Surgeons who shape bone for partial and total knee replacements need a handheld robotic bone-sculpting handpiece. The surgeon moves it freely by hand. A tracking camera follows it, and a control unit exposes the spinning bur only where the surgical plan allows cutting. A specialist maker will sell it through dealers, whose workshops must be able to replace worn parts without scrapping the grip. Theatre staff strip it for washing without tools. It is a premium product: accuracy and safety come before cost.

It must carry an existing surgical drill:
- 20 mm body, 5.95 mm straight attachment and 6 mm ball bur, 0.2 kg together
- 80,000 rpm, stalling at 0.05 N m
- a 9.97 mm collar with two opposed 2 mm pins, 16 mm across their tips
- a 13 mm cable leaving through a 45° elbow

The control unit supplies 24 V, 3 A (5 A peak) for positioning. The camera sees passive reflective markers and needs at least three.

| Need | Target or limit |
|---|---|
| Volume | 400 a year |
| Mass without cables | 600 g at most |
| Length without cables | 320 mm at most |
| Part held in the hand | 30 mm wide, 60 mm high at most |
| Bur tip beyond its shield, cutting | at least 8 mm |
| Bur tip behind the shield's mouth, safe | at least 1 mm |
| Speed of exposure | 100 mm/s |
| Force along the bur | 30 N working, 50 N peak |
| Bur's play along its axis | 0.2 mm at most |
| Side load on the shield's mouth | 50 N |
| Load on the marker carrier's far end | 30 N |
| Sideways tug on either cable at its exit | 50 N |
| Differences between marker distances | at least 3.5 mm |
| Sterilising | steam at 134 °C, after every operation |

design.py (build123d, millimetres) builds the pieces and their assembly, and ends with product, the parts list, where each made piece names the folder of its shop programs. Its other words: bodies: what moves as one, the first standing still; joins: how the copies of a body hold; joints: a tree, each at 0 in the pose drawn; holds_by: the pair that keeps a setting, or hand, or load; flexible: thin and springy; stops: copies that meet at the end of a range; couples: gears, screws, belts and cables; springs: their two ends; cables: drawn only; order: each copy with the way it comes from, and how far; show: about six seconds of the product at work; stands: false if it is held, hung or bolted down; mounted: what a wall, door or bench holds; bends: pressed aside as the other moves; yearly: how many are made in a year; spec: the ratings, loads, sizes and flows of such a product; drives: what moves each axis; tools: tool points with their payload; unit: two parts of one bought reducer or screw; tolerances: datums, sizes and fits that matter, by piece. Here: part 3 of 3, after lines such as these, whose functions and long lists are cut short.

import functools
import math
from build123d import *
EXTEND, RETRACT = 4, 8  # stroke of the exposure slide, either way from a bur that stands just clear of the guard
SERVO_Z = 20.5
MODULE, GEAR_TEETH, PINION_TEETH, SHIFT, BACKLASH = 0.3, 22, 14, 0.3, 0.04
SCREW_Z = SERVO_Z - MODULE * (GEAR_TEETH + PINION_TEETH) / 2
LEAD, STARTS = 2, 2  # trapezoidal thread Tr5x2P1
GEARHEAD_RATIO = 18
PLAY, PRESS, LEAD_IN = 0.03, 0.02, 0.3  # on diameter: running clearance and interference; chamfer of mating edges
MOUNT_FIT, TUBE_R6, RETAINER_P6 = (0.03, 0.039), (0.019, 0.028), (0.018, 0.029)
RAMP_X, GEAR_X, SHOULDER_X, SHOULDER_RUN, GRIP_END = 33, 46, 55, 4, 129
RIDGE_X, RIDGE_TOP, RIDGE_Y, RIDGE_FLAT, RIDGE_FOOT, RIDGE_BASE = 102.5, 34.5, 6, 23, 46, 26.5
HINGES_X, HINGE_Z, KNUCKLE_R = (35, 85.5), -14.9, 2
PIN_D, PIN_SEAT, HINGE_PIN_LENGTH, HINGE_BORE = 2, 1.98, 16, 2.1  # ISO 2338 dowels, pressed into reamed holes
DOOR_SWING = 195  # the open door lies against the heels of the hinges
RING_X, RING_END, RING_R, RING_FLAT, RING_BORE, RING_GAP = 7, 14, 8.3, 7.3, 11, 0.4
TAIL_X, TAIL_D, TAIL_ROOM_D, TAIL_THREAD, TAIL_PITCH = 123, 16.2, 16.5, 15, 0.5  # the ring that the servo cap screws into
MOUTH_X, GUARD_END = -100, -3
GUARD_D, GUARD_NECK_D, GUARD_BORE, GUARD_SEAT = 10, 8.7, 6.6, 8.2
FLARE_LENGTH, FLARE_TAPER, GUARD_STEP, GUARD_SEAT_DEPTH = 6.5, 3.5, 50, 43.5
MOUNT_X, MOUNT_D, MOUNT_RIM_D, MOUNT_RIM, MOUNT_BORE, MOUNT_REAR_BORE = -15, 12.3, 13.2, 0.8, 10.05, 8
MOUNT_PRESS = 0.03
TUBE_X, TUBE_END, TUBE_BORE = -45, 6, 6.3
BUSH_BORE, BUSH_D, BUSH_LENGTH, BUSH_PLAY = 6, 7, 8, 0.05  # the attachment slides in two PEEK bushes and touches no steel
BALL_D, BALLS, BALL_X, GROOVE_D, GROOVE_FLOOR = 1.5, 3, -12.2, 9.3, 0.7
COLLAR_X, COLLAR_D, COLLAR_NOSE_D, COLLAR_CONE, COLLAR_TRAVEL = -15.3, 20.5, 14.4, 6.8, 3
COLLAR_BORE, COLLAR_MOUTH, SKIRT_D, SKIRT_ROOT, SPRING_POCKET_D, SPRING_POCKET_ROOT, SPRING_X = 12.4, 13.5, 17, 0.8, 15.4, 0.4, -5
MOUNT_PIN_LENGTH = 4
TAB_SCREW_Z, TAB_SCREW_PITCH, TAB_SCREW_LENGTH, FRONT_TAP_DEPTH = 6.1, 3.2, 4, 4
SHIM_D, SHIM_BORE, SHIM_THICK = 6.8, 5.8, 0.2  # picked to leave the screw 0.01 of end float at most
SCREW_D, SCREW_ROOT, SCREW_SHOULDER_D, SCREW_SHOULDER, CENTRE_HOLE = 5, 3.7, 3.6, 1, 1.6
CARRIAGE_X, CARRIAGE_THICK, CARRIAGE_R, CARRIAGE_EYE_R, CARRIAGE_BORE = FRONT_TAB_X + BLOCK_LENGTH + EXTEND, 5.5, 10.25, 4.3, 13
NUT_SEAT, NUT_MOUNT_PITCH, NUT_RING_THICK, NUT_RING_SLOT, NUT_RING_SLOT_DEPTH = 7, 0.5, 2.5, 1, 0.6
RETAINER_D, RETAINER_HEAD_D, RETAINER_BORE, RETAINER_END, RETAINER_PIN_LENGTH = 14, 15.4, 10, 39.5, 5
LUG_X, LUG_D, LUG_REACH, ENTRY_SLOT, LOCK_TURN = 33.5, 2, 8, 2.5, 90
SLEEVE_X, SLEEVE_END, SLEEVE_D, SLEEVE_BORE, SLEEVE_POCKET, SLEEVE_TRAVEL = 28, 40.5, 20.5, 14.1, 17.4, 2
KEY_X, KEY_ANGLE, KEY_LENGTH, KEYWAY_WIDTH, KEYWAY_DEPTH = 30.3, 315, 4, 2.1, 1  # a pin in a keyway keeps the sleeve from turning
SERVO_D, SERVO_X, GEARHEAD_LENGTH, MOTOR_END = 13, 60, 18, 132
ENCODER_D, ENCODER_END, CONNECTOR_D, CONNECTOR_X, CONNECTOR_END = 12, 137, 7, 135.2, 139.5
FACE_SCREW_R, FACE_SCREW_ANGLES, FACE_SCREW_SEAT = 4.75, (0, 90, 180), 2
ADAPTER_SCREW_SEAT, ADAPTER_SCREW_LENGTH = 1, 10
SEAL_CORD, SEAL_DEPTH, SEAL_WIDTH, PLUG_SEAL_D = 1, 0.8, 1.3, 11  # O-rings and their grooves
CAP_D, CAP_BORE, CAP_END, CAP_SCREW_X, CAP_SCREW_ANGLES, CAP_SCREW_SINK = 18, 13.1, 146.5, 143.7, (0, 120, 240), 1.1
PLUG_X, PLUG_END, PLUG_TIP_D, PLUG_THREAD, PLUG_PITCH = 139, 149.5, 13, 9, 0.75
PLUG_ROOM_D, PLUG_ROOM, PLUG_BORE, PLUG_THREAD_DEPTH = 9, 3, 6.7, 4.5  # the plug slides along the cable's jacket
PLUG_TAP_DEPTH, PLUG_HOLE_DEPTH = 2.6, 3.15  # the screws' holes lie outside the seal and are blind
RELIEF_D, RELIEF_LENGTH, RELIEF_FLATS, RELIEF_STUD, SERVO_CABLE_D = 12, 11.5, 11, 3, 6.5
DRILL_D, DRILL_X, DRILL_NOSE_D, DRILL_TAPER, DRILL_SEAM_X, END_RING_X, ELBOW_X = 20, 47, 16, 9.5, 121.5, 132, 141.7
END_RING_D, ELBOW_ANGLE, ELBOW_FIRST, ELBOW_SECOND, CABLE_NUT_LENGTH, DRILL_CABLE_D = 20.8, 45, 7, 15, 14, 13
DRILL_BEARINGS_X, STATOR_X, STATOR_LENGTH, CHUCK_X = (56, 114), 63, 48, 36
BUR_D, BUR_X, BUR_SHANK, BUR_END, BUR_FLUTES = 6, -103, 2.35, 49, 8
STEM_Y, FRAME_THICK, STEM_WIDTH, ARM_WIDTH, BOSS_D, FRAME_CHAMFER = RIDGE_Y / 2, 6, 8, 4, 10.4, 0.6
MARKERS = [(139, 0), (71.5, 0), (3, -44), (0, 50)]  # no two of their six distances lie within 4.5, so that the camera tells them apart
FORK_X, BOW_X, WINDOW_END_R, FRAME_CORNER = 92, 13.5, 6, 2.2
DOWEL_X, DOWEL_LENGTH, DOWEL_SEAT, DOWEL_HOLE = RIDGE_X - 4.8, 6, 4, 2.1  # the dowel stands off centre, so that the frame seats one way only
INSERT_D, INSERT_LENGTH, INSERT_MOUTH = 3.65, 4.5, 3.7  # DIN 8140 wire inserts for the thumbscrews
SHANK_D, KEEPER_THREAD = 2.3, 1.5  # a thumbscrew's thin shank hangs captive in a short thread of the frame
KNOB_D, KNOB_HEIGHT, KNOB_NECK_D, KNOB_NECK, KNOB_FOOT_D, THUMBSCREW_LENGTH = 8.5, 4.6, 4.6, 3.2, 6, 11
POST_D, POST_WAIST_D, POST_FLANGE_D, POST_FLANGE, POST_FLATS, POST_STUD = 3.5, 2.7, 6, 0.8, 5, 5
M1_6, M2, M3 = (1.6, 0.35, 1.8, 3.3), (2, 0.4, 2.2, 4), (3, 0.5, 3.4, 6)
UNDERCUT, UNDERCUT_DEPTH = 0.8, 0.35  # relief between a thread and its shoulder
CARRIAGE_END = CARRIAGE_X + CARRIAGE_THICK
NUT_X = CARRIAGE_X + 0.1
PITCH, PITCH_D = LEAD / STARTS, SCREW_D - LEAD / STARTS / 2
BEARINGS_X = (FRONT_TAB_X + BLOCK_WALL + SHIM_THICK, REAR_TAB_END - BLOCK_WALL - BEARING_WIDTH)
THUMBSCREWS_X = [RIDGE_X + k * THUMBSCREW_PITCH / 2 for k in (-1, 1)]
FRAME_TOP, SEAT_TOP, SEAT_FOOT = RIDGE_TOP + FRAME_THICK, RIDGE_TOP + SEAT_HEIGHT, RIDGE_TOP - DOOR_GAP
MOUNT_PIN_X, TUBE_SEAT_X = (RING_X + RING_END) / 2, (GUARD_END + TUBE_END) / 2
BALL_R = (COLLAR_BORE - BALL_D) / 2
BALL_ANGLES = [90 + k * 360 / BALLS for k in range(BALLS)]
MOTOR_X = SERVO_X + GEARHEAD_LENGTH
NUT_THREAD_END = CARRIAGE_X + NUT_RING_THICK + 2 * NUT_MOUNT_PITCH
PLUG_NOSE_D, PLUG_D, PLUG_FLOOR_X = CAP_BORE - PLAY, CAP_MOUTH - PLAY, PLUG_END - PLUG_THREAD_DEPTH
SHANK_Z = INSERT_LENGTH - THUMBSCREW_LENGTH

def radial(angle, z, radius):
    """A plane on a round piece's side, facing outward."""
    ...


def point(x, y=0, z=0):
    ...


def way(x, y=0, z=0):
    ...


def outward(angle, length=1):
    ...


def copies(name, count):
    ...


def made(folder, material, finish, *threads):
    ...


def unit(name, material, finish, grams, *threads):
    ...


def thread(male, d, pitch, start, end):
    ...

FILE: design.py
def bore_fit(middle, d, grade):
    return {"at": list(middle), "d": d, "size": grade}


def spigot_fit(z, d, press, limits):
    """A spigot that is drawn oversize by its press, with its limits counted from that size."""
    return {"at": [0, 0, z], "d": round(d + press, 3), "size": [round(limit - press, 3) for limit in limits]}


def put(*names, side=None, travel=20, **more):
    return {"put": list(names), **({"from": side, "travel": travel} if side else {}), **more}


ALUMINIUM, STAINLESS, HARD_STAINLESS, STEEL = "aluminium 6061-T6", "stainless steel 303", "stainless steel 420", "stainless steel"
GRIP_BLUE, CAP_BLUE, DRILL_BLUE, MARKER_BLUE = "#0b4499 anodised", "#1478e6 anodised", "#6cb8e6 anodised", "#0a62cc plastic"
SERVO = f"sterilisable brushless servo motor 13 mm 24 V 50 W, 8 mNm, with {GEARHEAD_RATIO}:1 planetary gearbox for 35000 rpm, shaft seal, Hall sensors and encoder"
DRILL = "high-speed surgical drill motor 48 V 170 W, 80000 rpm, with swivel elbow and long straight attachment"
BEARING = "ball bearing 683-2RS 3 x 7 x 3, stainless, sealed, with steam-proof grease"
FRONT, REAR, UP, DOWN, DOOR_SIDE = way(-1), way(1), way(0, 0, 1), way(0, 0, -1), way(0, -1)
SERVO_PARTS = ["Servo gearhead-1", "Servo output-1", "Servo motor-1", "Servo stator-1", "Servo rotor-1", "Servo encoder-1"]
DRILL_FIXED = ["Drill case-1", "Drill stator-1", *copies("Drill bearing outer ring", 2), "Drill end ring-1", "Drill elbow-1", "Drill cable nut-1",
               "Attachment-1", *copies("Attachment bush", 3)]
DRILL_TURNING = ["Drill rotor-1", *copies("Drill bearing inner ring", 2)]
GEAR_RATIO = -PINION_TEETH / GEAR_TEETH


def down_the_elbow(length, y=0, rise=0):
    return point(*(Vector(ELBOW_X + ELBOW_FIRST, 0, 0) + Vector(length, y, rise).rotate(Axis.Y, ELBOW_ANGLE)))


ELBOW_WAY = way(math.cos(math.radians(ELBOW_ANGLE)), 0, -math.sin(math.radians(ELBOW_ANGLE)))
JACKET_X = PLUG_X + PLUG_ROOM + 1
LEADS = [(90, "red rubber"), (180, "black rubber"), (270, "white rubber"), (0, "grey rubber")]


def servo_lead(angle, finish):
    y, rise, _ = Vector(0.85, 0).rotate(Axis.Z, angle)
    return {"d": 1.1, "finish": finish, "through": [["grip", point(x, y, SERVO_Z + rise), REAR] for x in (CONNECTOR_END, JACKET_X)]}


def drill_lead(angle, finish):
    y, rise, _ = Vector(3.5, 0).rotate(Axis.Z, angle)
    return {"d": 1.6, "finish": finish, "through": [*[["carriage", point(x, y, rise), REAR] for x in (DRILL_BEARINGS_X[1] + 4, ELBOW_X)],
                                                    ["carriage", down_the_elbow(6, y, rise), ELBOW_WAY]]}


product = {
    "name": "Handheld robotic bone-sculpting handpiece",
    "yearly": 400,
    "pieces": {
        "Housing": made("housing", ALUMINIUM, GRIP_BLUE, thread(False, TAIL_THREAD, TAIL_PITCH, (GRIP_END, 0, SERVO_Z), (TAIL_X, 0, SERVO_Z)),
                        *[thread(False, INSERT_D, M3[1], (x, STEM_Y, SEAT_FOOT), (x, STEM_Y, RIDGE_BASE)) for x in THUMBSCREWS_X]),
        "Door": made("door", ALUMINIUM, GRIP_BLUE),
        "Hinge pin": {"bought": f"ISO2338 {PIN_D}x{HINGE_PIN_LENGTH}", "material": STEEL},
        "Catch stud": made("catch_stud", STAINLESS, STEEL),
        "Catch socket": made("catch_socket", STAINLESS, STEEL),
        "Catch spring": {**unit("canted-coil latching spring, bore 2, coil 0.8, 12 N", "stainless spring steel 301", STEEL, 0.01), "flexible": True},
        "Guard mount": made("guard_mount", STAINLESS, STEEL),
        "Mount pin": {"bought": f"ISO2338 {PIN_D}x{MOUNT_PIN_LENGTH}", "material": STEEL},
        "Support tube": made("support_tube", HARD_STAINLESS, STEEL),
        "Slide bush": unit(f"dry-running sleeve bush {BUSH_BORE} x {BUSH_D} x {BUSH_LENGTH}, bearing-grade PEEK, steam-proof", "PEEK", "black plastic", 0.12),
        "Wiper": {**made("wiper", "PTFE", "white plastic"), "flexible": True},
        "Lock ball": {"bought": f"BALL {BALL_D}", "material": STEEL},
        "Lock collar": made("lock_collar", HARD_STAINLESS, STEEL),
        "Collar spring": made("collar_spring", "stainless steel 304", STEEL),
        "Guard": made("guard", "stainless steel 316", STEEL),
        "Bearing block": made("bearing_block", STAINLESS, STEEL),
        "Block screw": {"bought": f"ISO4762 M1.6x{TAB_SCREW_LENGTH}", "material": STEEL},
        "Bearing shim": unit(f"bearing shim {SHIM_BORE} x {SHIM_D} x {SHIM_THICK}, stainless", STEEL, STEEL, 0.02),
        "Bearing outer ring": unit(BEARING, STEEL, STEEL, 0.32),
        "Bearing inner ring": unit(BEARING, STEEL, STEEL, 0.13),
        "Lead screw": made("lead_screw", STAINLESS, STEEL),
        # Pinion and gear are hardened: their flanks see about 850 MPa at the amplifier's limit, about three quarters of what they bear.
        # They and the carriage's key get steam-permeable instrument oil (medical white oil) after each wash, before they are sterilised.
        "Pinion": made("pinion", HARD_STAINLESS, STEEL),
        # The nut runs dry, on 80 mm2 of flank at 0.71 m/s: PV 0.44 MPa m/s at 30 N on the bur with 20 N of drag, and 0.92 at the amplifier's limit, where its grade bears over 1.
        # Homing on both stops measures its wear as extra travel; at 0.02 it is changed.
        "Lead nut": unit(f"lead screw nut Tr{SCREW_D}x{LEAD}P{PITCH:g} with threaded nose M{NUT_SEAT}x{NUT_MOUNT_PITCH}, bearing-grade PEEK filled with PTFE and graphite",
                         "PEEK", "black plastic", 0.5, thread(True, NUT_SEAT, NUT_MOUNT_PITCH, (0, 0, 0), (0, 0, NUT_THREAD_END - NUT_X))),
        "Nut ring": made("nut_ring", STAINLESS, STEEL, thread(False, NUT_SEAT, NUT_MOUNT_PITCH, (0, 0, NUT_RING_THICK), (0, 0, 0))),
        "Carriage": made("carriage", STAINLESS, STEEL),
        "Drill retainer": made("drill_retainer", STAINLESS, STEEL),
        "Retainer pin": {"bought": f"ISO2338 {PIN_D}x{RETAINER_PIN_LENGTH}", "material": STEEL},
        "Retainer sleeve": made("retainer_sleeve", STAINLESS, STEEL),
        "Sleeve pin": {"bought": f"ISO2338 {PIN_D}x{KEY_LENGTH}", "material": STEEL},
        "Wave spring": {**unit("crest-to-crest wave spring for bore 20 and shaft 15, stainless, free length 6, 8.5 N at 3.5", STEEL, STEEL, 0.4), "flexible": True},
        "Gear": made("gear", HARD_STAINLESS, STEEL),
        "Servo adapter": made("servo_adapter", ALUMINIUM, GRIP_BLUE),
        "Adapter screw": {"bought": f"ISO4762 M2x{ADAPTER_SCREW_LENGTH}", "material": STEEL},
        "Face screw": {"bought": "ISO4762 M1.6x6", "material": STEEL},
        "Servo gearhead": unit(SERVO, STEEL, STEEL, 11, *[
            thread(False, *M1_6[:2], (p.X, p.Y, 0), (p.X, p.Y, 3.5)) for p in (Vector(FACE_SCREW_R, 0).rotate(Axis.Z, a) for a in FACE_SCREW_ANGLES)]),
        "Servo output": unit(SERVO, STEEL, STEEL, 5),
        "Servo motor": unit(SERVO, STEEL, STEEL, 18),
        "Servo stator": unit(SERVO, "copper", "copper", 20),
        "Servo rotor": unit(SERVO, STEEL, "blackened steel", 7),
        "Servo encoder": unit(SERVO, STEEL, "blackened steel", 2),
        "Servo connector": unit("keyed, latching 12-pole micro plug, 5 A on its three power pins", "PPS", "black plastic", 0.3),
        "Servo cap": made("servo_cap", ALUMINIUM, CAP_BLUE, thread(True, TAIL_THREAD, TAIL_PITCH, (0, 0, 0), (0, 0, GRIP_END - TAIL_X - UNDERCUT))),
        "Cap seal": {"bought": f"ORING {SERVO_D}x{SEAL_CORD}", "material": "rubber EPDM"},
        "End plug": made("end_plug", ALUMINIUM, GRIP_BLUE, *[
            thread(False, *M1_6[:2], *[radial(angle, CAP_SCREW_X - PLUG_X, PLUG_D / 2 - depth).origin for depth in (0, PLUG_TAP_DEPTH)]) for angle in CAP_SCREW_ANGLES]),
        "Plug seal": {"bought": f"ORING {PLUG_SEAL_D}x{SEAL_CORD}", "material": "rubber EPDM"},
        "Cap screw": {"bought": "ISO7045 M1.6x3", "material": STEEL},
        "Strain relief": unit("cable gland with its own O-ring, M9 x 0.75, sealed on the 6.5 mm servo cable, black", "brass", "#3a3a38 paint", 7,
                              thread(True, PLUG_THREAD, PLUG_PITCH, (0, 0, 0), (0, 0, -RELIEF_STUD))),
        "Drill case": unit(DRILL, "aluminium", DRILL_BLUE, 27),
        "Drill stator": unit(DRILL, "copper", "copper", 55),
        "Drill rotor": unit(DRILL, STEEL, "blackened steel", 22),
        "Drill bearing outer ring": unit(DRILL, STEEL, STEEL, 0.7),
        "Drill bearing inner ring": unit(DRILL, STEEL, STEEL, 0.3),
        "Drill end ring": unit(DRILL, STEEL, STEEL, 14),
        "Drill elbow": unit(DRILL, "aluminium", "#dcdce0 paint", 6),
        "Drill cable nut": unit(DRILL, STEEL, STEEL, 15),
        "Attachment": unit(DRILL, STEEL, STEEL, 27),
        "Attachment bush": unit(DRILL, "graphite-filled polyimide", "brown plastic", 0.1),
        "Bur": unit("fluted ball bur 6 mm, shank 2.35", "hardened steel", STEEL, 5.7),
        "Tracker frame": made("tracker_frame", "titanium grade 2", STEEL, *[thread(False, *M3[:2], (x, y, FRAME_THICK), (x, y, 0)) for x, y in MARKERS],
                              *[thread(False, *M3[:2], (x, 0, FRAME_THICK), (x, 0, FRAME_THICK - KEEPER_THREAD)) for x in THUMBSCREWS_X]),
        "Frame dowel": {"bought": f"ISO2338 {PIN_D}x{DOWEL_LENGTH}", "material": STEEL},
        "Thread insert": unit(f"wire thread insert DIN 8140 M3 x {INSERT_LENGTH}, galling-proof stainless", STEEL, STEEL, 0.1,
                              *[thread(male, d, M3[1], (0, 0, INSERT_LENGTH), (0, 0, 0)) for male, d in ((True, INSERT_D), (False, M3[0]))]),
        "Thumbscrew": made("thumbscrew", STAINLESS, STEEL, thread(True, *M3[:2], (0, 0, -THUMBSCREW_LENGTH), (0, 0, SHANK_Z))),
        "Marker post": made("marker_post", STAINLESS, STEEL, thread(True, *M3[:2], (0, 0, -POST_STUD), (0, 0, -UNDERCUT))),
        "Marker base": made("marker_base", "PPSU", MARKER_BLUE),
        "Marker cap": made("marker_cap", "PPSU", MARKER_BLUE),
        "Reflector": unit("self-adhesive retroreflective glass-bead film dot", "PET", "#cfcfd2 plastic", 0.04),
    },
    "bodies": {
        "grip": ["Housing-1"],
        "carriage": ["Carriage-1", "Lead nut-1", "Nut ring-1", "Drill retainer-1", "Retainer pin-1", "Wave spring-1", *DRILL_FIXED],
        "sleeve": ["Retainer sleeve-1", "Sleeve pin-1"],
        "spindle": [*DRILL_TURNING, "Bur-1"],
        "lead screw": ["Lead screw-1", "Pinion-1", *copies("Bearing inner ring", 2)],
        "servo output": ["Servo output-1", "Gear-1"],
        "servo rotor": ["Servo rotor-1"],
        "door": ["Door-1", "Catch stud-1"],
        "collar": ["Lock collar-1"],
    },
    # Screws, nut ring, marker posts and the servo cap go in with steam-proof threadlocker, the thumbscrews dry; it is not listed
    "joins": [
        *[[pin, "Housing-1", "press"] for pin in (*copies("Hinge pin", 2), "Frame dowel-1", "Mount pin-1", "Catch socket-1", "Guard mount-1")],
        ["Catch stud-1", "Door-1", "press"], ["Support tube-1", "Guard mount-1", "press"],
        # The bushes are oversize until they are pressed in, and are drawn as fitted
        *[[bush, "Support tube-1", "press"] for bush in copies("Slide bush", 2)],
        ["Drill retainer-1", "Carriage-1", "press"], ["Retainer pin-1", "Carriage-1", "press"], ["Retainer pin-1", "Drill retainer-1", "press"],
        ["Sleeve pin-1", "Retainer sleeve-1", "press"],
        # The journals are k5, drawn at their nominal size
        *[[ring, "Lead screw-1", "press"] for ring in copies("Bearing inner ring", 2)],
        # Flats carry the torque. Neither the gearhead nor the pinion's thin rim bears pressing, so retaining compound takes up the play.
        ["Pinion-1", "Lead screw-1", "glue"], ["Gear-1", "Servo output-1", "glue"],
        # A drop of the same compound keeps the chosen shim in its block.
        ["Bearing shim-1", "Bearing block-1", "glue"],
        # The connector's latch is left out, and the bur holds by a latch that a twist of the attachment frees
        ["Servo connector-1", "Servo encoder-1", "press"], ["Bur-1", "Drill rotor-1", "snap"],
        *[[f"Marker {a}-{k}", f"{b}-{k}", how] for k in range(1, len(MARKERS) + 1)
          for a, b, how in (("base", "Marker post", "snap"), ("cap", "Marker base", "weld"), ("cap", "Reflector", "glue"))],
    ],
    # Each guard mount is finished to 0.030 to 0.039 over its housing's measured ring, and is drawn for a ring of exactly 11.
    # It and the support tube (H6/r6) stay tight in steam; the retainer is H7/p6.
    "tolerances": {
        "Housing": {"features": [bore_fit((MOUNT_PIN_X, 0, 0), RING_BORE, "H7")]},
        "Guard mount": {"features": [spigot_fit(MOUNT_PIN_X - MOUNT_X, RING_BORE, MOUNT_PRESS, MOUNT_FIT), bore_fit((0, 0, TUBE_SEAT_X - MOUNT_X), GUARD_SEAT, "H6")]},
        "Support tube": {"features": [spigot_fit(TUBE_SEAT_X - TUBE_X, GUARD_SEAT, PRESS, TUBE_R6)]},
        "Carriage": {"features": [bore_fit((0, 0, CARRIAGE_THICK / 2), CARRIAGE_BORE, "H7")]},
        "Drill retainer": {"features": [spigot_fit(CARRIAGE_THICK / 2, CARRIAGE_BORE, PRESS, RETAINER_P6)]},
    },
    "joints": [
        {"name": "exposure", "type": "slide", "on": "grip", "moves": "carriage", "at": point(CARRIAGE_X), "axis": FRONT, "range": [-RETRACT, EXTEND]},
        {"name": "spindle", "type": "hinge", "on": "carriage", "moves": "spindle", "at": point(DRILL_BEARINGS_X[0]), "axis": FRONT},
        {"name": "lead screw", "type": "hinge", "on": "grip", "moves": "lead screw", "at": point(BEARINGS_X[1], 0, SCREW_Z), "axis": REAR},
        {"name": "servo output", "type": "hinge", "on": "grip", "moves": "servo output", "at": point(SERVO_X, 0, SERVO_Z), "axis": REAR},
        {"name": "servo rotor", "type": "hinge", "on": "grip", "moves": "servo rotor", "at": point(MOTOR_X, 0, SERVO_Z), "axis": REAR},
        {"name": "door", "type": "hinge", "on": "grip", "moves": "door", "at": point(HINGES_X[0], 0, HINGE_Z), "axis": REAR, "range": [0, DOOR_SWING],
         "holds_by": ["Catch spring-1", "Catch stud-1"]},
        {"name": "collar", "type": "slide", "on": "grip", "moves": "collar", "at": point(BALL_X), "axis": REAR, "range": [0, COLLAR_TRAVEL]},
        {"name": "sleeve", "type": "slide", "on": "carriage", "moves": "sleeve", "at": point(KEY_X), "axis": FRONT, "range": [0, SLEEVE_TRAVEL]},
    ],
    "stops": [
        {"joint": "exposure", "at": EXTEND, "between": ["Nut ring-1", "Bearing block-1"]},
        {"joint": "exposure", "at": -RETRACT, "between": ["Lead nut-1", "Bearing block-2"]},
        {"joint": "door", "at": 0, "between": ["Door-1", "Housing-1"]},
        {"joint": "door", "at": DOOR_SWING, "between": ["Door-1", "Housing-1"]},
        {"joint": "collar", "at": 0, "between": ["Lock collar-1", "Guard mount-1"]},
        {"joint": "collar", "at": COLLAR_TRAVEL, "between": ["Lock collar-1", "Housing-1"]},
        {"joint": "sleeve", "at": 0, "between": ["Retainer sleeve-1", "Attachment-1"]},
        {"joint": "sleeve", "at": SLEEVE_TRAVEL, "between": ["Sleeve pin-1", "Drill retainer-1"]},
    ],
    "couples": [
        {"follows": "lead screw", "drive": "exposure", "ratio": 360 / LEAD, "starts": STARTS, "between": ["Lead screw-1", "Lead nut-1"]},
        {"follows": "servo output", "drive": "lead screw", "ratio": GEAR_RATIO, "between": ["Gear-1", "Pinion-1"]},
        {"follows": "servo rotor", "drive": "servo output", "ratio": GEARHEAD_RATIO, "between": ["Servo rotor-1", "Servo output-1"], "unit": True},
    ],
    "bends": [["Catch spring-1", "Catch stud-1"]],
    "springs": [
        {"copy": "Collar spring-1", "from": ["collar", point(SPRING_X)], "to": ["grip", point(RING_X)]},
        {"copy": "Wave spring-1", "from": ["carriage", point(CARRIAGE_END)], "to": ["sleeve", point(SLEEVE_X)]},
    ],
    # Exposure: 8 mNm x 18 x 14/22 on a lead of 2, with the gears at 0.74, gives 84 N in the dry nut (friction 0.2) and 64 N at worst (0.3);
    # the amplifier's limit of 3.7 A gives 3.7/3 of that. Bushes, wiper, key and rear guide drag by 20 N with 17 N across the bur and 5 N across the cable.
    # 34400 rpm gives 100 mm/s. The servo holds the bur, and the control unit slows it before either stop.
    "drives": [
        {"joint": "exposure", "by": ["Servo stator-1", "Servo rotor-1"], "rated": 30, "peak": 50, "speed": 100, "brake": False},
        {"joint": "spindle", "by": ["Drill stator-1", "Drill rotor-1"], "rated": 0.02, "peak": 0.05, "speed": 80000 * 6, "brake": False},
    ],
    "tools": [{"on": "Bur-1", "at": point(BUR_X - BUR_D / 2), "payload_kg": 0.2}],
    # The control unit stands in the cart and is left out; both cables run on to it.
    # 24 V, 3 A (5 A peak, but the amplifier is set to stop at 3.7 A), isolated, from its exposure amplifier: the servo's three phases, in the servo cable.
    # 5 V, 50 mA, from the same amplifier: Hall sensors and encoder, back to its position input; their cores are drawn as one lead
    # 48 V, 4 A (10 A peak), isolated, from its speed driver: the drill's three phases, in the drill cable.
    # There is no brake, fan or switch in the handpiece. The pedal and a watchdog in the control unit cut the drill and retract the bur.
    "cables": [
        {"d": SERVO_CABLE_D, "finish": "#3a3a38 rubber", "through": [["grip", point(x, 0, SERVO_Z), REAR] for x in (JACKET_X, PLUG_END + RELIEF_LENGTH, 204)]},
        *[servo_lead(*core) for core in LEADS],
        *[drill_lead(*core) for core in LEADS[:3]],
        {"d": DRILL_CABLE_D, "finish": "#3a3a38 rubber", "through": [
            ["carriage", down_the_elbow(6), ELBOW_WAY], ["carriage", down_the_elbow(ELBOW_SECOND + CABLE_NUT_LENGTH), ELBOW_WAY],
            ["carriage", point(201, 0, -42.5), way(0.88, 0, -0.47)]]},
    ],
    "order": [
        put("Housing-1"),
        put("Catch spring-1", side=DOOR_SIDE),
        put("Catch socket-1", side=DOOR_SIDE),
        put("Frame dowel-1", *copies("Thread insert", 2), side=UP),
        {"group": "guard lock", "steps": [
            put("Support tube-1"),
            put("Slide bush-1", side=FRONT),
            put("Slide bush-2", side=REAR),
            put("Wiper-1", side=FRONT),
            put("Guard mount-1", side=REAR, travel=30),
            *[put(ball, side=outward(angle), travel=8) for ball, angle in zip(copies("Lock ball", BALLS), BALL_ANGLES)],
            put("Lock collar-1", side=REAR, travel=35),
            put("Collar spring-1", side=REAR, travel=25)]},
        put("@guard lock", side=FRONT, travel=30),
        put("Mount pin-1", side=DOOR_SIDE),
        {"group": "slide", "steps": [
            put("Drill retainer-1"),
            put("Retainer sleeve-1", side=FRONT, travel=30),
            put("Sleeve pin-1", side=outward(KEY_ANGLE), travel=10),
            put("Wave spring-1", side=FRONT),
            put("Carriage-1", side=FRONT),
            put("Retainer pin-1", side=DOWN),
            put("Lead nut-1", side=REAR, travel=30),
            put("Nut ring-1", side=FRONT),
            put("Lead screw-1", side=REAR, travel=40, lead=LEAD, at=point(0, 0, SCREW_Z)),
            put("Bearing inner ring-1", "Bearing outer ring-1", side=FRONT),
            put("Bearing inner ring-2", "Bearing outer ring-2", side=REAR),
            put("Bearing shim-1", side=FRONT),
            put("Bearing block-1", side=FRONT),
            put("Bearing block-2", side=REAR),
            put("Pinion-1", side=REAR)]},
        put("@slide", side=DOOR_SIDE, travel=30),
        *[put(screw, side=DOOR_SIDE) for screw in copies("Block screw", 4)],
        {"group": "servo", "steps": [
            put(*SERVO_PARTS),
            put("Servo adapter-1", side=FRONT),
            put(*copies("Face screw", 3), side=FRONT),
            put("Gear-1", side=FRONT)]},
        put("@servo", side=REAR, travel=90),
        put("Adapter screw-1", side=DOOR_SIDE),
        # The connector is mated in the open. Cap, plug and slack gland wait on the cable and follow along it; the gland is tightened last.
        put("Servo connector-1", side=REAR),
        {"group": "cap", "steps": [put("Servo cap-1"), put("Cap seal-1", side=FRONT)]},
        put("@cap", side=REAR),
        {"group": "plug", "steps": [put("End plug-1"), put("Plug seal-1", side=FRONT), put("Strain relief-1", side=REAR)]},
        put("@plug", side=REAR),
        *[put(screw, side=outward(angle), travel=10) for screw, angle in zip(copies("Cap screw", 3), CAP_SCREW_ANGLES)],
        {"group": "drill", "steps": [put(*DRILL_FIXED, *DRILL_TURNING)]},
        put("@drill", side=REAR, travel=240, turn={"at": point(0), "axis": FRONT, "angle": LOCK_TURN},
            aside={name: way(-SLEEVE_TRAVEL) for name in ("Retainer sleeve-1", "Sleeve pin-1")}),
        # Burs go in and out at the front, so that their flutes never pass the wiper.
        put("Bur-1", side=FRONT, travel=140),
        {"group": "door", "steps": [put("Door-1"), put("Catch stud-1", side=way(0, 1))]},
        put("@door", side=DOOR_SIDE, travel=30),
        put("Hinge pin-1", side=FRONT, travel=50),
        put("Hinge pin-2", side=REAR, travel=30),
        put("Guard-1", side=FRONT, travel=110, aside={"Lock collar-1": way(COLLAR_TRAVEL), **{
            ball: outward(angle, (GUARD_D + BALL_D) / 2 - BALL_R) for ball, angle in zip(copies("Lock ball", BALLS), BALL_ANGLES)}}),
        {"group": "tracker", "steps": [put("Tracker frame-1"), put(*copies("Marker post", 4), side=UP)]},
        put("@tracker", side=UP),
        put(*copies("Thumbscrew", 2), side=UP),
        *[step for k in range(1, len(MARKERS) + 1) for step in (
            {"group": f"marker {k}", "steps": [put(f"Marker base-{k}"), put(f"Marker cap-{k}", side=UP), put(f"Reflector-{k}", side=UP)]},
            put(f"@marker {k}", side=UP))],
    ],
    "show": [
        {"move": {"exposure": -RETRACT}, "seconds": 0.6},
        {"move": {"exposure": 0, "spindle": 1080}, "seconds": 0.9, "steady": True},
        {"move": {"exposure": -RETRACT, "spindle": 2160}, "seconds": 0.7, "steady": True},
        {"move": {"door": 170}, "seconds": 1},
        {"move": {"exposure": EXTEND, "spindle": 3600}, "seconds": 1.2, "steady": True},
        {"move": {"exposure": -RETRACT, "spindle": 5040}, "seconds": 1, "steady": True},
        {"move": {"door": 0, "exposure": 0}, "seconds": 1},
    ],
    "stands": False,
    # Nothing is bolted down: the surgeon's hand holds the housing
    "mounted": ["Housing-1"],
    "spec": {"grams": 500, "loads": [
        {"on": "Bur-1", "newtons": 30, "way": REAR, "at": point(BUR_X)},
        {"on": "Guard-1", "newtons": 50, "way": UP, "at": point(MOUTH_X + FLARE_LENGTH / 2)},
        {"on": "Tracker frame-1", "newtons": 30, "way": DOWN, "at": point(BOW_X, STEM_Y, FRAME_TOP)},
        {"on": "Strain relief-1", "newtons": 50, "way": DOOR_SIDE, "at": point(PLUG_END + RELIEF_LENGTH, 0, SERVO_Z)},
        {"on": "Drill cable nut-1", "newtons": 50, "way": DOOR_SIDE, "at": down_the_elbow(ELBOW_SECOND + CABLE_NUT_LENGTH)},
        {"joint": "door", "newtons": 30}]},
}
